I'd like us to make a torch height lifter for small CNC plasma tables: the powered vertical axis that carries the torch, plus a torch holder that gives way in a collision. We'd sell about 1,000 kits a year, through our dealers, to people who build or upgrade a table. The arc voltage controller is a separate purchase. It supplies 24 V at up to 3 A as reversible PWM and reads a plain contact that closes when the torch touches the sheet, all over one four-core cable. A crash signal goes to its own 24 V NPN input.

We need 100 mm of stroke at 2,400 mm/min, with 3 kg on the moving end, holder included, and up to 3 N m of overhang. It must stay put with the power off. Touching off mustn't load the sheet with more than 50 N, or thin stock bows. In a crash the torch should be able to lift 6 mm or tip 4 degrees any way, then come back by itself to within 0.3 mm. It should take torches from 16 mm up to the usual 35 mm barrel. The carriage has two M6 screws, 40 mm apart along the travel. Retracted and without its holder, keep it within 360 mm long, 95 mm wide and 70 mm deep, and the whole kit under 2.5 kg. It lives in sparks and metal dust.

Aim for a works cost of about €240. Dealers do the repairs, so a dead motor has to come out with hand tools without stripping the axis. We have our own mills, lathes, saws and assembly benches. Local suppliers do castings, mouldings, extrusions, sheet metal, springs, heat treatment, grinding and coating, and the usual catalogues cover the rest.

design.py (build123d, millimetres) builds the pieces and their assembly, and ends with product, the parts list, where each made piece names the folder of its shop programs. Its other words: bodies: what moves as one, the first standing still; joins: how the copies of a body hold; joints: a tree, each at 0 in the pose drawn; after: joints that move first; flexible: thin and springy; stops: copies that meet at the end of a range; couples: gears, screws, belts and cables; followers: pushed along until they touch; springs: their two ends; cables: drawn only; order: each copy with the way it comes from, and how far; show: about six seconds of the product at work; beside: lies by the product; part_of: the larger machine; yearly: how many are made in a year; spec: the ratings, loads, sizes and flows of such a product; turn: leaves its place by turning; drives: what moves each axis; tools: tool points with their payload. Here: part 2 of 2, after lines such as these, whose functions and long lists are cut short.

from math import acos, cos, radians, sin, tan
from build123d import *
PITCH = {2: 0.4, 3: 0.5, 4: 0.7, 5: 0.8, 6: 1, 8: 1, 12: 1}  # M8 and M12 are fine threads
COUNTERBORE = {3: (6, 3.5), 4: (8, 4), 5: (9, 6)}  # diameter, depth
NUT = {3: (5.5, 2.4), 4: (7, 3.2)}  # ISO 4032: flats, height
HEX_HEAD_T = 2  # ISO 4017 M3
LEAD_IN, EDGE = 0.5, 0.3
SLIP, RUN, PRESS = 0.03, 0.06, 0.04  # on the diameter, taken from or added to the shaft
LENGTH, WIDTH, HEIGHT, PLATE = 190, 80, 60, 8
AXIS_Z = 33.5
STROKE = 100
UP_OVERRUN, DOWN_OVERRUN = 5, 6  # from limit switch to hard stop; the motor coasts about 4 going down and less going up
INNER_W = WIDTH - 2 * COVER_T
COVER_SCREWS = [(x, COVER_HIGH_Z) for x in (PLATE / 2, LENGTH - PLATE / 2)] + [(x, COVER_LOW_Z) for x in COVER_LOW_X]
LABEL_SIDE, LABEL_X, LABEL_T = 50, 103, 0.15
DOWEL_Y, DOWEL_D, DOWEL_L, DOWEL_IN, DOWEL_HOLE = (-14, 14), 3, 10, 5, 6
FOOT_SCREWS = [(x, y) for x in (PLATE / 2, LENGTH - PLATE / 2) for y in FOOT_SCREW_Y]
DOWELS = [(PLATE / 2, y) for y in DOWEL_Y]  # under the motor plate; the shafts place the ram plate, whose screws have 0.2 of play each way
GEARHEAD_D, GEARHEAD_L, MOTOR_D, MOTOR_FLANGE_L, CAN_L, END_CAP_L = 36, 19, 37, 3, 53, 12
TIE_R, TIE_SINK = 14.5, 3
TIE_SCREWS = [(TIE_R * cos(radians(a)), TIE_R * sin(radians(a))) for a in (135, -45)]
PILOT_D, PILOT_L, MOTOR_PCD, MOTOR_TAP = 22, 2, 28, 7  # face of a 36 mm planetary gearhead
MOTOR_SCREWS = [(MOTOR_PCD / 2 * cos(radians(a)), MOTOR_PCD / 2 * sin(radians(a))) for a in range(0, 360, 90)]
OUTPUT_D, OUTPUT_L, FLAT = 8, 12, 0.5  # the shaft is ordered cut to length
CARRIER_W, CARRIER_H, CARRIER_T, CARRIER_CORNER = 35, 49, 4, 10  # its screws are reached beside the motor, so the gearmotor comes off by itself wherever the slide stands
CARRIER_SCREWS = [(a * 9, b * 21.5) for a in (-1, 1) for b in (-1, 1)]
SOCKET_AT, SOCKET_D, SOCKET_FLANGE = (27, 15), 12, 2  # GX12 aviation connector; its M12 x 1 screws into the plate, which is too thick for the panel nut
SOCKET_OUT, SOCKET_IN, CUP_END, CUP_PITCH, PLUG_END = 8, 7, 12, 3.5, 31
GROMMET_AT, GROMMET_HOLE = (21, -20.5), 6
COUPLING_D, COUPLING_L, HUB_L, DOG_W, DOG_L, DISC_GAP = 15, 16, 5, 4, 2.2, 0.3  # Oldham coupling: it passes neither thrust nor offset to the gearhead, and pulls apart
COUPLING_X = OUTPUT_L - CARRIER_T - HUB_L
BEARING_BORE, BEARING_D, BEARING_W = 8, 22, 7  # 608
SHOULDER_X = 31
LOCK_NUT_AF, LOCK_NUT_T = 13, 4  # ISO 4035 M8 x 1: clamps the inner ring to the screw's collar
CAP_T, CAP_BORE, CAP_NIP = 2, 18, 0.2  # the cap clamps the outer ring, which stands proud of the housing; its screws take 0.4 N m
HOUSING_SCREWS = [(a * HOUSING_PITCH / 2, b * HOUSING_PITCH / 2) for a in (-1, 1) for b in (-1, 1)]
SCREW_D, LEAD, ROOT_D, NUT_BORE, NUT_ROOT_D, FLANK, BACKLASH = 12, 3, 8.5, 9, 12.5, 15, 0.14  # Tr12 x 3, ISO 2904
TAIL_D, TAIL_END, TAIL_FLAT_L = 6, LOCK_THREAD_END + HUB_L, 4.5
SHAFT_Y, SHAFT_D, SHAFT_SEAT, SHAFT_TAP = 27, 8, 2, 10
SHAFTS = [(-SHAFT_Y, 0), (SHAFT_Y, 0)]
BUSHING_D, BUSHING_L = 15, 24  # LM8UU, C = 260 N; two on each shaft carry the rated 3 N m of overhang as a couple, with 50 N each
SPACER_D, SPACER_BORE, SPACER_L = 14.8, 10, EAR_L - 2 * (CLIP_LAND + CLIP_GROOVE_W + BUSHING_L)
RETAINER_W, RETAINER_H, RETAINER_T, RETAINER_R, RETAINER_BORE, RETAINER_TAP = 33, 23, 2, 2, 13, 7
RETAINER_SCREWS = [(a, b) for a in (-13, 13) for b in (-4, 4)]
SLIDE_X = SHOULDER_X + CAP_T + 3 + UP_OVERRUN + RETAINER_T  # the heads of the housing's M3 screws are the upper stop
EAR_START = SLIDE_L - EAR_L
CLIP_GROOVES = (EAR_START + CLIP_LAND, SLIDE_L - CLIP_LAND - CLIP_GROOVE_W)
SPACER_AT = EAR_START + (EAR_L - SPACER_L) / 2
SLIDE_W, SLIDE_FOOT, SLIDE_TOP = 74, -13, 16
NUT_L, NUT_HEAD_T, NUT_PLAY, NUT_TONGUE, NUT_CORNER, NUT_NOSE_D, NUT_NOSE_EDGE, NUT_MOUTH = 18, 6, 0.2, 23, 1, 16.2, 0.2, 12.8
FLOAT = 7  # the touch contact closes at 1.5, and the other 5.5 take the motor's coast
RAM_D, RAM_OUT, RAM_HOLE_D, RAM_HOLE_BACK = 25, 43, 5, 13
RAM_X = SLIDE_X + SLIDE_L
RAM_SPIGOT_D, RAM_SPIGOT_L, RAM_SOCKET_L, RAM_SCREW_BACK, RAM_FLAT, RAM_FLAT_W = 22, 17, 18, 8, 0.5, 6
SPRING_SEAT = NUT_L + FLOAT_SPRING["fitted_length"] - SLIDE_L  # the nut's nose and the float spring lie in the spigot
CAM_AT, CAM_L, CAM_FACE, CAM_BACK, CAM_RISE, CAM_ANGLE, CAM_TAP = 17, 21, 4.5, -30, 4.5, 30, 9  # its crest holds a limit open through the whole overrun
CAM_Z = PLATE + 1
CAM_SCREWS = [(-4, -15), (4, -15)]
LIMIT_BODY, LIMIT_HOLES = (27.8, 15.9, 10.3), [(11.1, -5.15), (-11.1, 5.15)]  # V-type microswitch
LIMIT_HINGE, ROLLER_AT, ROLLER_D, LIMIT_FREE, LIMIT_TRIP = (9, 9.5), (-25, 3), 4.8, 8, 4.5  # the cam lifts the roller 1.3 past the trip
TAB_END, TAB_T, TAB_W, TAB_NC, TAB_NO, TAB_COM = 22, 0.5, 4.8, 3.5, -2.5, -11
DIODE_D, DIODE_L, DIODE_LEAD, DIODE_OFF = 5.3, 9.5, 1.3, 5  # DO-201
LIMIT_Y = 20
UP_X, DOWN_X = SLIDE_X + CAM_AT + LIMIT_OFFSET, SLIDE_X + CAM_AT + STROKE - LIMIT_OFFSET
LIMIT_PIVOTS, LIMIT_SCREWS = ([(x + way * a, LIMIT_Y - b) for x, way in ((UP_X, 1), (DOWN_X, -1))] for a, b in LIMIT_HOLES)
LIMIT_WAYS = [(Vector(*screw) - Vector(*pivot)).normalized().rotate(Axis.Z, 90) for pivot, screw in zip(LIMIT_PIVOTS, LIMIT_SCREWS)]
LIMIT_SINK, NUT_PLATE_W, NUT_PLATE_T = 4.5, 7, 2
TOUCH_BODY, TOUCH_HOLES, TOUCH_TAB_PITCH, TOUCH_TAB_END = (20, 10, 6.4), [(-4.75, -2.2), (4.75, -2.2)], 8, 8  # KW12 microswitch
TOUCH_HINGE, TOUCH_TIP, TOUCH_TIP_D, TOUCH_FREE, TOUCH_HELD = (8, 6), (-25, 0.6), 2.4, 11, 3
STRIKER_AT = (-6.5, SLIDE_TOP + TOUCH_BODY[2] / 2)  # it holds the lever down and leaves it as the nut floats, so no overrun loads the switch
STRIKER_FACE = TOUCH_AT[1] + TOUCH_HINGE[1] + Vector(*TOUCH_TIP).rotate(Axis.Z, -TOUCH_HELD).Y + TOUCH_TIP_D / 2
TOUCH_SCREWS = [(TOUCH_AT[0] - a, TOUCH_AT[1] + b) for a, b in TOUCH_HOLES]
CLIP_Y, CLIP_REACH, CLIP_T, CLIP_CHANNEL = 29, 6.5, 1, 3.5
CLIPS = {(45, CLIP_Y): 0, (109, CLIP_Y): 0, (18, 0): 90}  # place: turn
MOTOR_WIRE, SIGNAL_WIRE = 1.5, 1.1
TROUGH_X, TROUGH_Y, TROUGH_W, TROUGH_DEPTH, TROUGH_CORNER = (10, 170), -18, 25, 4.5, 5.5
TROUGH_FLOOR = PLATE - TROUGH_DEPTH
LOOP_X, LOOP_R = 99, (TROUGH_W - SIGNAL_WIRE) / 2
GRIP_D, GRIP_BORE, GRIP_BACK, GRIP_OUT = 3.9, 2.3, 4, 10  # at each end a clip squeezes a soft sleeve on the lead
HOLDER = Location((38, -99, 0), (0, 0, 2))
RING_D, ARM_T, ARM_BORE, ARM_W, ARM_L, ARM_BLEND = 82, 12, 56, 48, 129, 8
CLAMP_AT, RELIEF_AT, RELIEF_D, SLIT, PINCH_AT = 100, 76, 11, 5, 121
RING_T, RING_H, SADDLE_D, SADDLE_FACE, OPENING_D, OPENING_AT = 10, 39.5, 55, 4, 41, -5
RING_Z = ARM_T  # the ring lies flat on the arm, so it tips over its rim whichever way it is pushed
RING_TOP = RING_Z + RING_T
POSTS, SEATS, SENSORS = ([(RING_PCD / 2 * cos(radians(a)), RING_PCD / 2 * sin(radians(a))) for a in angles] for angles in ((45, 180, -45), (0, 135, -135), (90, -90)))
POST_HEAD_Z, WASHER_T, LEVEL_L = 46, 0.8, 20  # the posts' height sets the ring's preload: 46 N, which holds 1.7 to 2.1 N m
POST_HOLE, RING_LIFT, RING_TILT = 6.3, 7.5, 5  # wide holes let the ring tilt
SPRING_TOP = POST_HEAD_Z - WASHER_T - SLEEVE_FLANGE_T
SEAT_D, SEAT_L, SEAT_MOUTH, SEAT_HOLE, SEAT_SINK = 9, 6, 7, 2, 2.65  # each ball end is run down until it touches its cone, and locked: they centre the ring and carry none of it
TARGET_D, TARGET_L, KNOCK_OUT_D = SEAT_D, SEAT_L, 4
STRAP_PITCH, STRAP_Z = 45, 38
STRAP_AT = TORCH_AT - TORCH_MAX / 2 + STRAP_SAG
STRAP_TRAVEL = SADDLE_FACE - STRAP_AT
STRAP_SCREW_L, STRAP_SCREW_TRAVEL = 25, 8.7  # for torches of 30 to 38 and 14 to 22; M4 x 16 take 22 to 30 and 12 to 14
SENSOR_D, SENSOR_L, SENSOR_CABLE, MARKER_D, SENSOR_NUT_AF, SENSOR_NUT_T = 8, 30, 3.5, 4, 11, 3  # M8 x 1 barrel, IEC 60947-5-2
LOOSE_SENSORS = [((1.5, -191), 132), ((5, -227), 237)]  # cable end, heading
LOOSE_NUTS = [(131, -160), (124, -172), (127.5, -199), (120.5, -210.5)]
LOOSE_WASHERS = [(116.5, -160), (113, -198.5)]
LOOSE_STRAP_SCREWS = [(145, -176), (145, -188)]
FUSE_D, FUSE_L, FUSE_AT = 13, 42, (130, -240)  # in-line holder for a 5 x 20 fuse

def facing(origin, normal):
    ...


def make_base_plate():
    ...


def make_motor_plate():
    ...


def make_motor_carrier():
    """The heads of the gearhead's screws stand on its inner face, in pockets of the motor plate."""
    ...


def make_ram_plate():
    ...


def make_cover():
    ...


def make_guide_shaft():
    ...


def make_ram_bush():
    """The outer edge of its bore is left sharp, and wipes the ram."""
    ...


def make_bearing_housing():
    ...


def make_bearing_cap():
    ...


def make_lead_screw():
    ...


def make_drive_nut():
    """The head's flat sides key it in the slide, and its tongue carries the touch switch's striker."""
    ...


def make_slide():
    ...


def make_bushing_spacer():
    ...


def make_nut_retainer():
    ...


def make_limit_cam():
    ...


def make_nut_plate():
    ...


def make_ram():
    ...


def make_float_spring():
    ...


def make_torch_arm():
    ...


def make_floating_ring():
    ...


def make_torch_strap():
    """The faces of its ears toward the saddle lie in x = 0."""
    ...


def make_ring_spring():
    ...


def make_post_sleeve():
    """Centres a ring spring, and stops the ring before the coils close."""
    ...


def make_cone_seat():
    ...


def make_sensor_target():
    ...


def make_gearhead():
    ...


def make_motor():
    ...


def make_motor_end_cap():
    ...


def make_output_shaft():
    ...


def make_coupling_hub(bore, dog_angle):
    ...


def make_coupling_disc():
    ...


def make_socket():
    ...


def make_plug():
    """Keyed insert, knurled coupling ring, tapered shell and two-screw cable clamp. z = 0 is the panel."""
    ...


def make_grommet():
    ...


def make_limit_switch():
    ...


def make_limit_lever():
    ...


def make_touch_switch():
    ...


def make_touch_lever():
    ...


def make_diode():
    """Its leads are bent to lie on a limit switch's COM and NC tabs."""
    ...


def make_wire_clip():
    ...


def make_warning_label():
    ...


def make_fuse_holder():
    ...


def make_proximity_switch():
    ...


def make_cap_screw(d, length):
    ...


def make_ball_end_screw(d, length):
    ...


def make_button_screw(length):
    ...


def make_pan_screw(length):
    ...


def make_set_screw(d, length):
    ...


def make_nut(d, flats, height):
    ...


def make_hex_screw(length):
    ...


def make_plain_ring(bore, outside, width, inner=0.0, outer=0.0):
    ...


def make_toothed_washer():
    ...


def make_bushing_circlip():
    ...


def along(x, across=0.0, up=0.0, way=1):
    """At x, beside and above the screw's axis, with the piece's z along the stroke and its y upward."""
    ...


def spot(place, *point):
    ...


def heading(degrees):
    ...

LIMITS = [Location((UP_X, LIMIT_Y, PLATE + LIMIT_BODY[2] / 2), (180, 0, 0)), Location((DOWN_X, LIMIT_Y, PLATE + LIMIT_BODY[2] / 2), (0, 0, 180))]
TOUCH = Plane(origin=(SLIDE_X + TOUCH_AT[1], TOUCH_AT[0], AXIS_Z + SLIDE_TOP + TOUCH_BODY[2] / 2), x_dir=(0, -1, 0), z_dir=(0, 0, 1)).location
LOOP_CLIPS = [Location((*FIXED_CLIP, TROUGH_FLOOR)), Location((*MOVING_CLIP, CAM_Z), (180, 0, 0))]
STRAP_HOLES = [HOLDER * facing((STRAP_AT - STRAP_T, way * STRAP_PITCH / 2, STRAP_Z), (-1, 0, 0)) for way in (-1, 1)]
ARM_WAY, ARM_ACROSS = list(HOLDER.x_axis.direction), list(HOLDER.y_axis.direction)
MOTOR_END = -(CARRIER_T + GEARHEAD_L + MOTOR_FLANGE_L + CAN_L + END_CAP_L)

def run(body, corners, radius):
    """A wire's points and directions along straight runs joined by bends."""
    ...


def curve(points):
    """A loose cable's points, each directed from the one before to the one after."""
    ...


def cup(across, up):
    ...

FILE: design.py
def feed_wire(side, limit):
    """From pin 1 or 2, down the corner between motor plate and cover and along the base, to a limit switch's COM tab."""
    (x, y, z), lane, drop, corner, low = cup(1, side), CLIP_Y + CLIP_REACH + side * 0.8, PLATE + 1.6 - side * 0.8, INNER_W / 2 - 1, PLATE + 0.9
    end = spot(limit, TAB_END - 3, TAB_COM - (TAB_T + MOTOR_WIRE) / 2, 0)
    return run("frame", [(x, y, z), (20, y, z), (20, corner, z), (drop, corner, z), (drop, corner, 22), (drop, lane, low), (end[0] - 13, lane, low), (end[0] - 4, *end[1:]), end], 4.5)


def motor_wire(side, limit):
    """From the brush cap, down the motor's far side and through the grommet, to a limit switch's NC tab."""
    out, lane, high = Vector(0, *GROMMET_AT).normalized(), CLIP_Y + CLIP_REACH + side * 0.8, PLATE + 10.5
    axis = Vector(0, 0, AXIS_Z) + out.cross(Vector(1, 0, 0)) * side * -0.85
    cap, hole = axis + Vector(MOTOR_END + 9, 0, 0), axis + Vector(0, *GROMMET_AT)
    x, y, z = spot(limit, TAB_END - 5, TAB_NC, 0)
    return run("frame", [cap + out * MOTOR_D / 2, cap + out * 24, hole - Vector(8, 0, 0), hole + Vector(14, 0, 0), (36, lane, PLATE + 2.5), (x - 15, lane, PLATE + 2.5),
                         (x, lane, high), (x, y + 6, high), (x, y, z + TAB_W / 2 + 0.6)], 5)


def touch_wire(side, tab):
    """From pin 3 or 4, down the motor plate, round the loop in the trough and up the slide's end to the touch switch."""
    (x, y, z), layer, plate, wall = cup(-1, side), side * SIGNAL_WIRE / 2, PLATE + 0.7, 9
    drop, cross, rise, low = 18 - layer, PLATE + 3.5, SLIDE_X + EAR_START - 1.2 + layer, TROUGH_FLOOR + CLIP_CHANNEL / 2 + layer
    start, finish = spot(LOOP_CLIPS[0], GRIP_OUT, CLIP_REACH, CLIP_CHANNEL / 2 + layer), spot(LOOP_CLIPS[1], GRIP_OUT, CLIP_REACH, CLIP_CHANNEL / 2 - layer)
    high, end = low + TROUGH_DEPTH, spot(TOUCH, tab - (TAB_T + SIGNAL_WIRE) / 2, 1.5 - TOUCH_TAB_END, 0)
    fixed = run("frame", [(x, y, z), (16, y, z), (16, drop, z), (plate, drop, z), (plate, drop, 19 + layer / 2), (cross, 10 - layer / 2, high), (cross, start[1], high), (18, start[1], high), (30, start[1], low), start], 3.3)
    bend = [["frame", list(Vector(LOOP_X, TROUGH_Y, low) + heading(a) * LOOP_R), list(heading(a - 90))] for a in (90, 45, 0, -45, -90)]
    leg = [["slide", [finish[0] + wall, TROUGH_Y - LOOP_R, low], [-1, 0, 0]]]
    moving = run("slide", [finish, (rise, *finish[1:]), (rise, finish[1], 16), (rise, -19, 26), (rise, -19, 41), (rise, *end[1:]), end], 3.3)
    return fixed + bend + leg + moving


def coil(centre, radii, tilt, start, degrees):
    """A hank of cable: three layers of three turns on an oval."""
    steps = abs(degrees) // 30
    for k in range(steps + 1):
        layers, angle = 3 * k / steps, radians(start + degrees * k / steps)
        swell = 3.2 * SENSOR_CABLE * (abs(layers % 2 - 1) - 0.5)
        level = sum(min(max(4 * (layers - n) + 0.5, 0), 1) for n in (1, 2))
        yield Vector((radii[0] + swell) * cos(angle), (radii[1] + swell) * sin(angle), SENSOR_CABLE * (level + 0.55)).rotate(Axis.Z, tilt) + Vector(*centre)


def sensor_cable(sensor, lead, hank, tail, cores):
    """A sensor's coiled cable, its marker sleeve, and its brown, black and blue cores."""
    (x, y), angle = sensor
    start = Vector(x, y, SENSOR_D / 2)
    sheath = {"d": SENSOR_CABLE, "finish": "black rubber", "through": curve([start, start - heading(angle) * 3, *lead, *hank, *tail])}
    marker = {"d": MARKER_D, "finish": "white plastic", "through": sheath["through"][2:4]}
    return [sheath, marker] + [{"d": 1, "finish": f"{colour} plastic", "through": curve([tail[-1], *core])} for colour, core in zip(("brown", "black", "blue"), cores)]


def tie(centre, angle):
    """A twist tie round a hank, its ends standing up."""
    middle, across = Vector(*centre, 7.5), heading(angle)
    loop = [middle + across * 9 * sin(radians(a)) + Vector(0, 0, 7 * cos(radians(a))) for a in range(30, 360, 30)]
    return {"d": 1, "finish": "black plastic", "through": curve([middle + Vector(0, 0, 12) - across * 2, *loop, middle + Vector(0, 0, 12) + across * 2])}


if __name__ == "__main__":
    cap_3x10, cap_3x16, cap_4x10, pan_3x6 = make_cap_screw(3, 10), make_cap_screw(3, 16), make_cap_screw(4, 10), make_pan_screw(6)
    assembly = Compound(children=[
        Location() * make_base_plate(),  # Base plate-1
        along(0) * make_motor_plate(),  # Motor plate-1
        along(LENGTH, way=-1) * make_ram_plate(),  # Ram plate-1
        Location() * make_cover(),  # Cover-1
        Pos(LABEL_X, 0, HEIGHT) * make_warning_label(),  # Warning label-1
        *[facing((x, way * WIDTH / 2, z), (0, way, 0)) * pan_3x6 for way in (-1, 1) for x, z in COVER_SCREWS],  # Cover screw
        *[facing((x, y, COUNTERBORE[3][1]), (0, 0, -1)) * cap_3x10 for x, y in FOOT_SCREWS],  # Base screw
        *[Pos(x, y, PLATE - DOWEL_IN) * make_plain_ring(0, DOWEL_D, DOWEL_L, outer=EDGE) for x, y in DOWELS],  # Dowel
        *[along(PLATE - SHAFT_SEAT, *at) * make_guide_shaft() for at in SHAFTS],  # Guide shaft
        *[along(COUNTERBORE[4][1], *at, way=-1) * cap_4x10 for at in SHAFTS],  # Shaft screw
        *[along(LENGTH - COUNTERBORE[4][1], *at) * cap_4x10 for at in SHAFTS],  # Shaft screw
        along(LENGTH - PLATE) * make_ram_bush(),  # Ram bush-1
        along(-CARRIER_T) * make_motor_carrier(),  # Motor carrier-1
        *[along(-CARRIER_T, *at, way=-1) * cap_3x10 for at in CARRIER_SCREWS],  # Carrier screw
        along(-CARRIER_T) * make_gearhead(),  # Gearhead-1
        along(-CARRIER_T - GEARHEAD_L - MOTOR_FLANGE_L) * make_motor(),  # Motor-1
        along(MOTOR_END) * make_motor_end_cap(),  # Motor end cap-1
        *[along(MOTOR_END + TIE_SINK, *at, way=-1) * make_pan_screw(END_CAP_L - TIE_SINK) for at in TIE_SCREWS],  # Motor tie screw
        along(-CARRIER_T) * make_output_shaft(),  # Output shaft-1
        *[along(0, *at) * cap_3x10 for at in MOTOR_SCREWS],  # Gearhead screw
        along(COUPLING_X) * make_coupling_hub(OUTPUT_D, 0),  # Motor hub-1
        along(COUPLING_X + COUPLING_L / 2) * make_coupling_disc(),  # Coupling disc-1
        along(COUPLING_X + COUPLING_L, way=-1) * make_coupling_hub(TAIL_D, 90),  # Screw hub-1
        *[Pos(COUPLING_X + x, 0, AXIS_Z + d / 2 - FLAT + 4) * make_set_screw(3, 4) for x, d in ((HUB_L / 2, OUTPUT_D), (COUPLING_L - HUB_L / 2, TAIL_D))],  # Coupling screw
        along(PLATE) * make_bearing_housing(),  # Bearing housing-1
        along(SHOULDER_X) * make_bearing_cap(),  # Bearing cap-1
        *[along(SHOULDER_X + CAP_T, *at) * make_cap_screw(3, 30) for at in HOUSING_SCREWS],  # Housing screw
        along(SHOULDER_X - BEARING_W) * make_plain_ring(BEARING_BORE, 12.5, BEARING_W, inner=EDGE),  # Bearing inner ring-1
        along(SHOULDER_X - BEARING_W) * make_plain_ring(13, BEARING_D, BEARING_W, outer=EDGE),  # Bearing outer ring-1
        along(SHOULDER_X - BEARING_W, way=-1) * make_nut(BEARING_BORE, LOCK_NUT_AF, LOCK_NUT_T),  # Bearing nut-1
        along(SHOULDER_X) * make_lead_screw(),  # Lead screw-1
        along(SLIDE_X) * make_drive_nut(),  # Drive nut-1
        along(SLIDE_X + STRIKER_FACE + HEX_HEAD_T, *STRIKER_AT, way=-1) * make_hex_screw(12),  # Striker screw-1
        along(SLIDE_X, *STRIKER_AT, way=-1) * make_nut(3, *NUT[3]),  # Striker nut-1
        along(SLIDE_X + NUT_L) * make_float_spring(),  # Float spring-1
        along(SLIDE_X) * make_slide(),  # Slide-1
        along(SLIDE_X - RETAINER_T) * make_nut_retainer(),  # Nut retainer-1
        *[along(SLIDE_X - RETAINER_T, *at, way=-1) * make_button_screw(8) for at in RETAINER_SCREWS],  # Retainer screw
        *[along(SLIDE_X + SPACER_AT + x, *at) * make_plain_ring(SHAFT_D + SLIP, BUSHING_D - 0.01, BUSHING_L, LEAD_IN, EDGE) for x in (-BUSHING_L, SPACER_L) for at in SHAFTS],  # Ball bushing
        *[along(SLIDE_X + SPACER_AT, *at) * make_bushing_spacer() for at in SHAFTS],  # Bushing spacer
        *[along(SLIDE_X + x + 0.05, *at) * make_bushing_circlip() for x in CLIP_GROOVES for at in SHAFTS],  # Bushing circlip
        along(RAM_X) * make_ram(),  # Ram-1
        Pos(RAM_X - RAM_SCREW_BACK, 0, AXIS_Z + RAM_SPIGOT_D / 2 - RAM_FLAT + 6) * make_set_screw(5, 6),  # Ram screw-1
        Pos(SLIDE_X + CAM_AT, 0, CAM_Z) * make_limit_cam(),  # Limit cam-1
        *[facing((SLIDE_X + CAM_AT + x, y, CAM_Z + COUNTERBORE[3][1]), (0, 0, -1)) * cap_3x16 for x, y in CAM_SCREWS],  # Cam screw
        TOUCH * make_touch_switch(),  # Touch switch-1
        TOUCH * Pos(*TOUCH_HINGE) * Rot(0, 0, -TOUCH_HELD) * make_touch_lever(),  # Touch lever-1
        *[Pos(SLIDE_X + x, y, AXIS_Z + SLIDE_TOP + TOUCH_BODY[2]) * make_cap_screw(2, 10) for y, x in TOUCH_SCREWS],  # Touch screw
        *[place * make_limit_switch() for place in LIMITS],  # Limit switch
        *[place * Pos(*LIMIT_HINGE) * Rot(0, 0, -angle) * make_limit_lever() for place, angle in zip(LIMITS, (LIMIT_TRIP, LIMIT_FREE))],  # Limit lever
        *[facing((x, y, LIMIT_SINK), (0, 0, -1)) * cap_3x16 for x, y in LIMIT_PIVOTS + LIMIT_SCREWS],  # Limit screw
        *[Plane(origin=(x, LIMIT_Y, PLATE + LIMIT_BODY[2]), x_dir=way.rotate(Axis.Z, 90)).location * make_nut_plate() for x, way in zip((UP_X, DOWN_X), LIMIT_WAYS)],  # Nut plate
        *[place * Pos(TAB_END + DIODE_OFF, (TAB_NC + TAB_COM + TAB_T + DIODE_LEAD) / 2) * make_diode() for place in LIMITS],  # Diode
        *[Location((*at, PLATE), (0, 0, turn)) * make_wire_clip() for at, turn in CLIPS.items()],  # Wire clip
        *[place * make_wire_clip() for place in LOOP_CLIPS],  # Wire clip
        *[Pos(x, y, PLATE + CLIP_T) * make_button_screw(6) for x, y in CLIPS],  # Clip screw
        LOOP_CLIPS[0] * Pos(0, 0, CLIP_T) * make_button_screw(4),  # Trough screw-1
        LOOP_CLIPS[1] * Pos(0, 0, CLIP_T) * make_button_screw(8),  # Tail screw-1
        *[place * facing((-GRIP_BACK, CLIP_REACH, CLIP_CHANNEL / 2), (1, 0, 0)) * make_plain_ring(GRIP_BORE, GRIP_D, GRIP_BACK + GRIP_OUT) for place in LOOP_CLIPS],  # Wire sleeve
        along(0, *GROMMET_AT) * make_grommet(),  # Grommet-1
        along(0, *SOCKET_AT) * make_socket(),  # Socket-1
        along(0, *SOCKET_AT) * make_plug(),  # Plug-1
        HOLDER * make_torch_arm(),  # Torch arm-1
        HOLDER * facing((PINCH_AT, COUNTERBORE[5][1] - ARM_W / 2, ARM_T / 2), (0, -1, 0)) * make_cap_screw(5, 35),  # Pinch screw-1
        *[HOLDER * Pos(x, y, ARM_T - SEAT_L) * make_cone_seat() for x, y in SEATS],  # Cone seat
        *[HOLDER * Pos(x, y, ARM_T - TARGET_L) * make_sensor_target() for x, y in SENSORS],  # Sensor target
        HOLDER * Pos(0, 0, RING_Z) * make_floating_ring(),  # Floating ring-1
        *[HOLDER * Pos(x, y, ARM_T - SEAT_SINK + LEVEL_L) * make_ball_end_screw(4, LEVEL_L) for x, y in SEATS],  # Levelling screw
        *[HOLDER * Pos(x, y, RING_TOP) * make_nut(4, *NUT[4]) for x, y in SEATS],  # Levelling nut
        *[HOLDER * Pos(x, y, RING_TOP) * make_ring_spring() for x, y in POSTS],  # Ring spring
        *[HOLDER * Pos(x, y, RING_TOP + RING_LIFT) * make_post_sleeve() for x, y in POSTS],  # Post sleeve
        *[HOLDER * Pos(x, y, POST_HEAD_Z - WASHER_T) * make_plain_ring(4.3, 9, WASHER_T) for x, y in POSTS],  # Post washer
        *[HOLDER * Pos(x, y, POST_HEAD_Z) * make_cap_screw(4, 45) for x, y in POSTS],  # Post screw
        HOLDER * Pos(STRAP_AT, 0, STRAP_Z) * make_torch_strap(),  # Torch strap-1
        *[place * make_cap_screw(4, STRAP_SCREW_L) for place in STRAP_HOLES],  # Strap screw
        *[facing((x, y, SENSOR_D / 2), heading(angle)) * make_proximity_switch() for (x, y), angle in LOOSE_SENSORS],  # Proximity switch
        *[Pos(*at) * make_nut(SENSOR_D, SENSOR_NUT_AF, SENSOR_NUT_T) for at in LOOSE_NUTS],  # Barrel nut
        *[Pos(*at) * make_toothed_washer() for at in LOOSE_WASHERS],  # Toothed washer
        *[facing((x, y, 4), (0, 0, -1)) * make_cap_screw(4, 16) for x, y in LOOSE_STRAP_SCREWS],  # Short strap screw
        facing((*FUSE_AT, FUSE_D / 2), (1, 0, 0)) * make_fuse_holder(),  # Fuse holder-1
    ])


def copies(name, last, first=1):
    return [f"{name}-{k}" for k in range(first, last + 1)]


def made(name, material, finish, **more):
    return {name: {"folder": name.lower().replace(" ", "_"), "material": material, "finish": finish, **more}}


def thread(male, d, pitch, start, end, at=(0, 0)):
    return {"male": male, "d": d, "pitch": pitch, "from": [*at, start], "to": [*at, end]}


def put(names, way=None, travel=0, **more):
    return {"put": [names] if isinstance(names, str) else names, **({"from": list(way), "travel": travel} if way else {}), **more}


ALUMINIUM, TURNING_STEEL = "aluminium 6061-T6", "free-cutting steel 11SMnPb30"
GEARMOTOR = "planetary gear motor 24 V 20 W, 3000 rpm, 3.75:1"
COUPLING = "Oldham coupling 15 x 16, bores 8 and 6, 1.6 N m"
LIMIT_SWITCH, TOUCH_SWITCH = "roller lever microswitch V-156, 30 V 6 A", "lever microswitch KW12, 30 V 3 A"
RAM_SIDE, MOTOR_SIDE, ABOVE, BELOW = (1, 0, 0), (-1, 0, 0), (0, 0, 1), (0, 0, -1)
STRAP_SIDE = [-v for v in ARM_WAY]

product = {
    "name": "Plasma torch height lifter, 100 mm stroke, with anti-collision holder",
    "yearly": 1000,
    "pieces": {
        **made("Base plate", ALUMINIUM, "aluminium"),
        **made("Motor plate", ALUMINIUM, "aluminium"),
        **made("Motor carrier", ALUMINIUM, "aluminium"),
        **made("Ram plate", ALUMINIUM, "aluminium"),
        **made("Cover", "steel DC01", "black paint"),
        **made("Guide shaft", "hardened shaft steel", "steel"),
        **made("Ram bush", "acetal (POM)", "black plastic"),
        **made("Bearing housing", ALUMINIUM, "aluminium"),
        **made("Bearing cap", "stainless steel 304", "stainless steel"),
        **made("Lead screw", "stainless steel 304", "stainless steel"),
        **made("Drive nut", "brass C360", "brass"),
        **made("Slide", ALUMINIUM, "aluminium"),
        **made("Nut retainer", "stainless steel 304", "stainless steel"),
        **made("Float spring", "spring steel", "blackened steel"),
        **made("Limit cam", "acetal (POM)", "white plastic"),
        **made("Ram", ALUMINIUM, "aluminium"),
        **made("Torch arm", ALUMINIUM, "aluminium"),
        **made("Floating ring", ALUMINIUM, "aluminium", threads=[
            *[thread(False, 4, PITCH[4], 0, RING_T, at) for at in SEATS], *[thread(False, SENSOR_D, 1, 0, RING_T, at) for at in SENSORS],
            *[{"male": False, "d": 4, "pitch": PITCH[4], "from": [SADDLE_FACE, y, STRAP_Z - RING_Z], "to": [SADDLE_FACE + 11, y, STRAP_Z - RING_Z]} for y in (-STRAP_PITCH / 2, STRAP_PITCH / 2)]]),
        **made("Torch strap", "stainless steel 420", "stainless steel"),
        **made("Ring spring", "spring steel", "blackened steel"),
        **made("Post sleeve", TURNING_STEEL, "blackened steel"),
        **made("Cone seat", "tool steel O1", "blackened steel"),
        **made("Sensor target", TURNING_STEEL, "blackened steel"),
        **made("Bushing spacer", ALUMINIUM, "aluminium"),
        **made("Nut plate", "stainless steel 304", "stainless steel"),
        "Gearhead": {"bought": GEARMOTOR, "finish": "steel", "grams": 95, "threads": [thread(False, 3, PITCH[3], 0, -MOTOR_TAP, at) for at in MOTOR_SCREWS]},
        "Motor": {"bought": GEARMOTOR, "finish": "#30353f paint", "grams": 215},
        "Motor end cap": {"bought": GEARMOTOR, "finish": "aluminium", "grams": 25},
        "Output shaft": {"bought": GEARMOTOR, "finish": "steel", "grams": 17},
        "Motor tie screw": {"bought": GEARMOTOR, "finish": "blackened steel", "grams": 1},
        **{name: {"bought": COUPLING, "material": ALUMINIUM, "finish": "aluminium", "grams": 2,
                  "threads": [{"male": False, "d": 3, "pitch": PITCH[3], "from": [0, COUPLING_D / 2, HUB_L / 2], "to": [0, bore / 2, HUB_L / 2]}]}
           for name, bore in (("Motor hub", OUTPUT_D), ("Screw hub", TAIL_D))},
        "Coupling disc": {"bought": COUPLING, "material": "acetal (POM)", "finish": "black plastic", "grams": 1},
        "Bearing inner ring": {"bought": "BEARING 608"},
        "Bearing outer ring": {"bought": "BEARING 608"},
        "Bearing nut": {"bought": "ISO4035 M8x1"},
        "Ball bushing": {"bought": "linear ball bushing LM8UU", "material": "bearing steel 100Cr6", "finish": "steel", "grams": 16},
        "Bushing circlip": {"bought": "circlip DIN 472 15 x 1", "material": "spring steel", "finish": "blackened steel", "grams": 0.6, "flexible": True},
        "Limit switch": {"bought": LIMIT_SWITCH, "finish": "black plastic", "grams": 7},
        "Limit lever": {"bought": LIMIT_SWITCH, "finish": "stainless steel", "grams": 1},
        "Touch switch": {"bought": TOUCH_SWITCH, "finish": "green plastic", "grams": 2},
        "Touch lever": {"bought": TOUCH_SWITCH, "finish": "stainless steel", "grams": 0.4},
        "Diode": {"bought": "rectifier diode 1N5408, 3 A", "finish": "black plastic", "grams": 1.1},
        "Socket": {"bought": "GX12 4-pin panel socket, 5 A", "finish": "nickel", "grams": 6,
                   "threads": [thread(True, SOCKET_D, 1, 0, SOCKET_IN), thread(True, SOCKET_D, 1, -SOCKET_FLANGE, -SOCKET_OUT)]},
        "Plug": {"bought": "GX12 4-pin cable plug, 5 A", "finish": "nickel", "grams": 12, "threads": [thread(False, SOCKET_D, 1, -3, -SOCKET_OUT)]},
        "Grommet": {"bought": "sleeve grommet 6 x 8, bore 4", "material": "rubber NBR", "finish": "black rubber", "grams": 0.3},
        "Wire sleeve": {"bought": "silicone sleeving, bore 2.3, wall 0.8, 14 long", "material": "silicone", "finish": "black rubber", "grams": 0.1},
        "Wire clip": {"bought": "screw-down nylon cable clip 3.5", "material": "PA6", "finish": "white plastic", "grams": 0.2},
        "Warning label": {"bought": "self-adhesive vinyl warning triangle 50", "material": "PVC", "finish": "yellow plastic", "grams": 0.2},
        "Proximity switch": {"bought": "inductive proximity switch M8x1, NPN normally closed, 2 mm, 10 to 30 V", "finish": "nickel", "grams": 8,
                             "threads": [thread(True, SENSOR_D, 1, 0, SENSOR_L - 0.5)]},
        "Barrel nut": {"bought": "thin nut M8x1, 11 across flats", "material": "brass", "finish": "nickel", "grams": 1.3, "threads": [thread(False, SENSOR_D, 1, 0, SENSOR_NUT_T)]},
        "Toothed washer": {"bought": "internal tooth lock washer 8.4 x 14", "material": "spring steel", "finish": "zinc steel", "grams": 0.4},
        "Dowel": {"bought": "ISO2338 3x10"},
        "Cover screw": {"bought": "ISO7045 M3x6", "finish": "stainless steel"},
        "Clip screw": {"bought": "ISO7380 M3x6"},
        "Trough screw": {"bought": "ISO7380 M3x4"},
        "Tail screw": {"bought": "ISO7380 M3x8"},
        "Base screw": {"bought": "ISO4762 M3x10"},
        "Shaft screw": {"bought": "ISO4762 M4x10"},
        "Gearhead screw": {"bought": "ISO4762 M3x10"},
        "Carrier screw": {"bought": "ISO4762 M3x10"},
        "Housing screw": {"bought": "ISO4762 M3x30"},
        "Coupling screw": {"bought": "ISO4026 M3x4"},
        "Ram screw": {"bought": "ISO4026 M5x6"},
        "Retainer screw": {"bought": "ISO7380 M3x8"},
        "Cam screw": {"bought": "ISO4762 M3x16"},
        "Touch screw": {"bought": "ISO4762 M2x10"},
        "Limit screw": {"bought": "ISO4762 M3x16"},
        "Striker screw": {"bought": "ISO4017 M3x12"},
        "Striker nut": {"bought": "ISO4032 M3"},
        "Pinch screw": {"bought": "ISO4762 M5x35", "finish": "stainless steel"},
        "Levelling screw": {"bought": "socket head adjusting screw M4x20 with hardened ball end", "material": "alloy steel 42CrMo4", "finish": "nickel", "grams": 2.8,
                            "threads": [thread(True, 4, PITCH[4], 0, 2 - LEVEL_L)]},
        "Levelling nut": {"bought": "ISO4032 M4", "finish": "stainless steel"},
        "Post screw": {"bought": "ISO4762 M4x45 12.9", "finish": "zinc steel"},
        "Post washer": {"bought": "ISO7089 M4", "finish": "stainless steel"},
        "Strap screw": {"bought": "ISO4762 M4x25 12.9", "finish": "zinc steel"},
        "Short strap screw": {"bought": "ISO4762 M4x16 12.9", "finish": "zinc steel"},
        "Fuse holder": {"bought": "in-line fuse holder 5 x 20 with leads and 0.8 A time-lag fuse", "finish": "black plastic", "grams": 8},
    },
    "bodies": {
        "frame": ["Base plate-1"],
        "screw": ["Lead screw-1", "Output shaft-1", "Motor hub-1", "Coupling disc-1", "Screw hub-1", *copies("Coupling screw", 2), "Bearing inner ring-1", "Bearing nut-1"],
        "nut": ["Drive nut-1", "Striker screw-1", "Striker nut-1"],
        "slide": ["Slide-1", "Ram-1", "Ram screw-1", "Nut retainer-1", *copies("Retainer screw", 4), *copies("Ball bushing", 4), *copies("Bushing spacer", 2), *copies("Bushing circlip", 4),
                  "Float spring-1", "Limit cam-1", *copies("Cam screw", 2), "Touch switch-1", *copies("Touch screw", 2), "Wire clip-5", "Tail screw-1", "Wire sleeve-2"],
        "touch lever": ["Touch lever-1"],
        "up lever": ["Limit lever-1"],
        "down lever": ["Limit lever-2"],
        "ring": ["Floating ring-1", *copies("Levelling screw", 3), *copies("Levelling nut", 3)],
        "strap": ["Torch strap-1"],
        "near strap screw": ["Strap screw-1"],
        "far strap screw": ["Strap screw-2"],
    },
    "joins": [
        ["Ram bush-1", "Ram plate-1", "press"], ["Warning label-1", "Cover-1", "glue"], ["Wire sleeve-1", "Wire clip-4", "clamp"], ["Wire sleeve-2", "Wire clip-5", "clamp"],
        *[[dowel, "Base plate-1", "press"] for dowel in copies("Dowel", 2)],
        *[[insert, "Torch arm-1", "press"] for insert in copies("Cone seat", 3) + copies("Sensor target", 2)],
        *[[diode, switch, "solder"] for diode, switch in zip(copies("Diode", 2), copies("Limit switch", 2))],
        # Medium threadlocker, on the threads that no head or lock nut keeps tight.
        ["Socket-1", "Motor plate-1", "glue"], ["Ram screw-1", "Slide-1", "glue"],
        ["Coupling screw-1", "Motor hub-1", "glue"], ["Coupling screw-2", "Screw hub-1", "glue"],
        *[[screw, "Torch arm-1", "glue"] for screw in copies("Post screw", 3)],
    ],
    "joints": [
        {"name": "lift", "type": "slide", "on": "frame", "moves": "nut", "at": [SLIDE_X, 0, AXIS_Z], "axis": RAM_SIDE, "range": [-UP_OVERRUN, STROKE + DOWN_OVERRUN]},
        {"name": "screw", "type": "hinge", "on": "frame", "moves": "screw", "at": [SHOULDER_X - BEARING_W / 2, 0, AXIS_Z], "axis": RAM_SIDE},
        {"name": "float", "type": "slide", "on": "nut", "moves": "slide", "at": [SLIDE_X, 0, AXIS_Z], "axis": MOTOR_SIDE, "range": [0, FLOAT], "after": {"lift": STROKE / 2}},
        {"name": "touch", "type": "hinge", "on": "slide", "moves": "touch lever", "at": spot(TOUCH, *TOUCH_HINGE), "axis": ABOVE, "range": [TOUCH_HELD - TOUCH_FREE, TOUCH_HELD]},
        {"name": "up limit", "type": "hinge", "on": "frame", "moves": "up lever", "at": spot(LIMITS[0], *LIMIT_HINGE), "axis": BELOW, "range": [LIMIT_TRIP - LIMIT_FREE, LIMIT_TRIP]},
        {"name": "down limit", "type": "hinge", "on": "frame", "moves": "down lever", "at": spot(LIMITS[1], *LIMIT_HINGE), "axis": ABOVE, "range": [0, LIMIT_FREE]},
        {"name": "ring", "type": "turn-slide", "on": "frame", "moves": "ring", "at": spot(HOLDER, RING_D / 2 - EDGE, 0, RING_Z), "axis": ABOVE, "about": ARM_ACROSS,
         "range": {"slide": [0, RING_LIFT], "turn": [0, RING_TILT]}},
        # Loose until its screws press it on a torch: 0.3 N m gives 350 N each, which holds 240 N along the torch. No torch is in the kit
        {"name": "strap", "type": "slide", "on": "ring", "moves": "strap", "at": spot(HOLDER, STRAP_AT, 0, STRAP_Z), "axis": ARM_WAY, "range": [0, STRAP_TRAVEL]},
        *[{"name": name, "type": "screw", "on": "ring", "moves": name, "at": list(place.position), "axis": ARM_WAY, "pitch": PITCH[4],
           "range": [0, 360 * STRAP_SCREW_TRAVEL / PITCH[4]], "after": {"strap": STRAP_TRAVEL}} for name, place in zip(("near strap screw", "far strap screw"), STRAP_HOLES)],
    ],
    "stops": [
        {"joint": "lift", "at": -UP_OVERRUN, "between": ["Nut retainer-1", "Housing screw-1"]},
        {"joint": "lift", "at": STROKE + DOWN_OVERRUN, "between": ["Slide-1", "Ram bush-1"]},
        {"joint": "float", "at": 0, "between": ["Nut retainer-1", "Drive nut-1"]},
        {"joint": "float", "at": FLOAT, "between": ["Slide-1", "Drive nut-1"]},
        {"joint": "ring.slide", "at": 0, "between": ["Floating ring-1", "Torch arm-1"]},
        {"joint": "ring.slide", "at": RING_LIFT, "between": ["Floating ring-1", "Post sleeve-1"]},
        {"joint": "strap", "at": 0, "between": ["Torch strap-1", "Strap screw-1"]},
        {"joint": "strap", "at": STRAP_TRAVEL, "between": ["Torch strap-1", "Floating ring-1"]},
    ],
    "couples": [{"follows": "screw", "drive": "lift", "ratio": -360 / LEAD, "between": ["Lead screw-1", "Drive nut-1"]}],
    # 0.15 N m rated and 0.45 N m peak at 800 rpm, through a lead of 3 mm at 35%: 110 N, 330 N and 2,400 mm/min.
    "drives": [{"joint": "lift", "by": ["Gearhead-1", "Output shaft-1"], "rated": 110, "peak": 330, "speed": 40}],
    "tools": [{"on": "Ram-1", "at": [LENGTH + RAM_OUT - ARM_T / 2, 0, AXIS_Z], "payload_kg": 3}],  # the arm's seat; the torch hangs 100 in front of it
    "followers": [
        {"joint": "touch", "between": ["Touch lever-1", "Striker screw-1"], "toward": -1},
        {"joint": "up limit", "between": ["Limit lever-1", "Limit cam-1"], "toward": -1},
        {"joint": "down limit", "between": ["Limit lever-2", "Limit cam-1"], "toward": -1},
    ],
    "springs": [
        {"copy": "Float spring-1", "from": ["nut", [SLIDE_X + NUT_L, 0, AXIS_Z]], "to": ["slide", [RAM_X + SPRING_SEAT, 0, AXIS_Z]]},
        *[{"copy": name, "from": ["ring", spot(HOLDER, *at, RING_TOP)], "to": ["frame", spot(HOLDER, *at, SPRING_TOP)]} for name, at in zip(copies("Ring spring", 3), POSTS)],
    ],

    # Motor rail: isolated 24 V, 3 A, PWM of either sign from the height controller, where the emergency stop cuts it. 0.5 mm2 wire.
    #   The motor takes 0.4 A with its payload, 0.83 A rated and 2.5 A stalled: a 0.8 A time-lag fuse at the controller's output passes the starts and clears a stall within 10 s.
    #   pin 1 - down limit COM, NC - motor plus; pin 2 - up limit COM, NC - motor minus.
    #   Each diode has its cathode on COM, so an open limit blocks further travel and passes the current that backs away.
    # Touch input: 24 V, 10 mA from the controller. pin 3 - touch switch NC; pin 4 - touch switch COM. 2 x 0.14 mm2 high-flex twin.
    #   The striker holds the switch pressed, so the pins are open until the torch meets the sheet.
    # Sensor rail: 24 V, 20 mA from the controller, on each proximity switch's own cable: brown supply, black NPN signal, blue common.
    #   Both are normally closed and in parallel on the crash input: each is off while it sees its plug, and either pulls the input down when it loses it.
    "cables": [
        {"d": MOTOR_WIRE, "finish": "red plastic", "through": feed_wire(1, LIMITS[1])},
        {"d": MOTOR_WIRE, "finish": "black plastic", "through": feed_wire(-1, LIMITS[0])},
        {"d": MOTOR_WIRE, "finish": "red plastic", "through": motor_wire(1, LIMITS[1])},
        {"d": MOTOR_WIRE, "finish": "black plastic", "through": motor_wire(-1, LIMITS[0])},
        {"d": SIGNAL_WIRE, "finish": "white plastic", "through": touch_wire(-1, -TOUCH_TAB_PITCH)},
        {"d": SIGNAL_WIRE, "finish": "blue plastic", "through": touch_wire(1, TOUCH_TAB_PITCH)},
        *sensor_cable(LOOSE_SENSORS[0], [(21, -205.5, 2), (33, -209.5, 2)], coil((44.5, -178), (36.5, 24.5), -8, 280, 3330),
                      [(79, -170, 14), (71, -159, 19), (59, -150, 19), (47, -153, 16), (45, -163, 14), (53, -171, 12.5), (70, -178, 12.5), (68, -194, 12.5), (48, -202, 12.5),
                       (28, -201, 12.5), (9, -194, 11), (-2, -181, 5), (-15, -163.5, 2)],
                      [[(-19, -157, 1), (-16, -151, 1), (-10.5, -146.5, 1)], [(-13, -159, 1), (-4.5, -160.5, 1)], [(-20, -162, 1), (-25, -168, 1), (-29.5, -177, 1)]]),
        *sensor_cable(LOOSE_SENSORS[1], [(17, -219, 2), (33, -215, 2), (50, -215, 2)], coil((45, -251.5), (33.5, 29), 37, 15, -3290),
                      [(62, -272, 12.5), (42, -281, 12.5), (34, -272, 12.5), (46, -267, 10), (62, -266, 14), (72, -248, 13), (58, -226, 12.5), (34, -224, 12.5), (15, -236, 11), (2, -250, 2), (-5.5, -264, 2)],
                      [[(-7.5, -273, 1), (-6.5, -281, 1), (-5, -293, 1)], [(-7, -273, 2), (-5.5, -281, 1), (-3.5, -295, 1)], [(-6.5, -273, 1), (-4.5, -281, 1), (-1.5, -295, 1)]]),
        tie((80, -176), 20), tie((33, -200.5), 70), tie((73, -263), 150), tie((19, -238), 145),
        *[{"d": MOTOR_WIRE, "finish": "red plastic", "through": curve([(x + way * out, FUSE_AT[1], z) for out, z in ((0, FUSE_D / 2), (5, FUSE_D / 2), (15, 3.5), (25, 1.5), (35, 1.5))])}
          for x, way in ((FUSE_AT[0], -1), (FUSE_AT[0] + FUSE_L, 1))],
    ],
    "order": [
        {"group": "gearmotor", "steps": [
            put(["Gearhead-1", "Motor-1", "Motor end cap-1", "Output shaft-1", *copies("Motor tie screw", 2)]), put("Motor carrier-1", RAM_SIDE, 20), put(copies("Gearhead screw", 4), RAM_SIDE, 20),
            put("Motor hub-1", RAM_SIDE, 15), put("Coupling screw-1", ABOVE, 10)]},
        {"group": "spindle", "steps": [
            put("Lead screw-1"), put(["Bearing inner ring-1", "Bearing outer ring-1"], MOTOR_SIDE, 30), put("Bearing nut-1", MOTOR_SIDE, 15),
            put(["Screw hub-1", "Coupling disc-1"], MOTOR_SIDE, 15), put("Coupling screw-2", ABOVE, 15), put("Bearing housing-1", MOTOR_SIDE, 35), put("Bearing cap-1", RAM_SIDE, 145)]},
        {"group": "nut", "steps": [put("Drive nut-1"), put("Striker nut-1", MOTOR_SIDE, 10), put("Striker screw-1", MOTOR_SIDE, 15)]},
        {"group": "carriage", "steps": [
            put("Slide-1"), put(copies("Bushing circlip", 2), MOTOR_SIDE, 10), put(copies("Ball bushing", 2), RAM_SIDE, 65), put(copies("Bushing spacer", 2), RAM_SIDE, 40),
            put(copies("Ball bushing", 4, 3), RAM_SIDE, 35), put(copies("Bushing circlip", 4, 3), RAM_SIDE, 10),
            put("Ram-1", RAM_SIDE, 25), put("Ram screw-1", ABOVE, 12), put("Float spring-1", MOTOR_SIDE, 65), put("@nut", MOTOR_SIDE, 50),
            put("Nut retainer-1", MOTOR_SIDE, 30), put(copies("Retainer screw", 4), MOTOR_SIDE, 40), put("Limit cam-1", BELOW, 10), put(copies("Cam screw", 2), BELOW, 25),
            put("Wire sleeve-2", BELOW, 10), put("Wire clip-5", BELOW, 10), put("Tail screw-1", BELOW, 15),
            put(["Touch switch-1", "Touch lever-1"], ABOVE, 12), put(copies("Touch screw", 2), ABOVE, 15)]},
        {"group": "ram end", "steps": [put("Ram plate-1"), put("Ram bush-1", MOTOR_SIDE, 12)]},
        {"group": "axis", "steps": [
            put("Motor plate-1"), put("Grommet-1", MOTOR_SIDE, 15), put("Socket-1", MOTOR_SIDE, 20),
            put("@gearmotor", MOTOR_SIDE, 30), put(copies("Carrier screw", 4), MOTOR_SIDE, 20), put("@spindle", RAM_SIDE, 25), put(copies("Housing screw", 4), RAM_SIDE, 40),
            put("@carriage", RAM_SIDE, 156, lead=LEAD, at=[SLIDE_X, 0, AXIS_Z]), put(copies("Guide shaft", 2), RAM_SIDE, 230), put(copies("Shaft screw", 2), MOTOR_SIDE, 20),
            put("@ram end", RAM_SIDE, 60), put(copies("Shaft screw", 4, 3), RAM_SIDE, 20)]},
        put("Base plate-1"), put(copies("Dowel", 2), ABOVE, 15),
        put(["Limit switch-1", "Limit lever-1"], ABOVE, 15), put(["Limit switch-2", "Limit lever-2"], ABOVE, 15), put(copies("Nut plate", 2), ABOVE, 10), put(copies("Limit screw", 2), BELOW, 25),
        put(copies("Diode", 2), ABOVE, 15), put("Wire sleeve-1", ABOVE, 15), put(copies("Wire clip", 4), ABOVE, 15), put([*copies("Clip screw", 3), "Trough screw-1"], ABOVE, 20),
        put("@axis", ABOVE, 30), put(copies("Base screw", 6), BELOW, 18), put(copies("Limit screw", 4, 3), BELOW, 25),
        put("Cover-1", ABOVE, 65), put(copies("Cover screw", 4), (0, -1, 0), 10), put(copies("Cover screw", 8, 5), (0, 1, 0), 10),
        put("Warning label-1", ABOVE, 5), put("Plug-1", MOTOR_SIDE, 12),
        {"group": "floating ring", "steps": [
            put("Floating ring-1"), put(copies("Levelling nut", 3), ABOVE, 35), put(copies("Levelling screw", 3), ABOVE, 45),
            put("Torch strap-1", ABOVE, 30), put(copies("Strap screw", 2), STRAP_SIDE, 65)]},
        {"group": "holder", "steps": [
            put("Torch arm-1"), put(copies("Cone seat", 3), ABOVE, 10), put(copies("Sensor target", 2), ABOVE, 10), put("Pinch screw-1", [-v for v in ARM_ACROSS], 45),
            put("@floating ring", ABOVE, 10), put(copies("Ring spring", 3), ABOVE, 35), put(copies("Post sleeve", 3), ABOVE, 25),
            put(copies("Post washer", 3), ABOVE, 10), put(copies("Post screw", 3), ABOVE, 55)]},
        put("@holder", ABOVE, 70),
        put([*copies("Proximity switch", 2), *copies("Barrel nut", 4), *copies("Toothed washer", 2), *copies("Short strap screw", 2), "Fuse holder-1"], ABOVE, 20),
    ],
    "show": [
        {"move": {"lift": STROKE - FLOAT}, "seconds": 2.4},
        {"move": {"lift": STROKE, "float": FLOAT}, "seconds": 0.3},
        {"move": {"lift": 85, "float": 0}, "seconds": 0.5},
        {"move": {"lift": 91}, "seconds": 0.4},
        {"move": {"lift": 0}, "seconds": 2.3},
        {"move": {"ring.slide": 5}, "seconds": 0.3},
        {"move": {"ring.slide": 0, "ring.turn": RING_TILT}, "seconds": 0.4},
        {"move": {"ring.turn": 0}, "seconds": 0.3},
    ],
    "beside": ["Torch arm-1", *copies("Proximity switch", 2), *copies("Barrel nut", 4), *copies("Toothed washer", 2), *copies("Short strap screw", 2), "Fuse holder-1"],
    "part_of": "CNC plasma cutting table",
    "spec": {
        "grams": 2285,
        "size": [324, None, HEIGHT], "volts": 24, "watts": 20,
        "mates": [["Base plate-1", "holes 40"]],
        "work": [{"drive": "lift", "by": "motor", "out": "lift", "travel": STROKE, "newtons": 34, "rated": 110}],
        "loads": [{"on": "Ram-1", "newtons": 30, "way": RAM_SIDE, "at": [LENGTH + RAM_OUT - ARM_T / 2, 0, AXIS_Z + CLAMP_AT]}],
    },
}
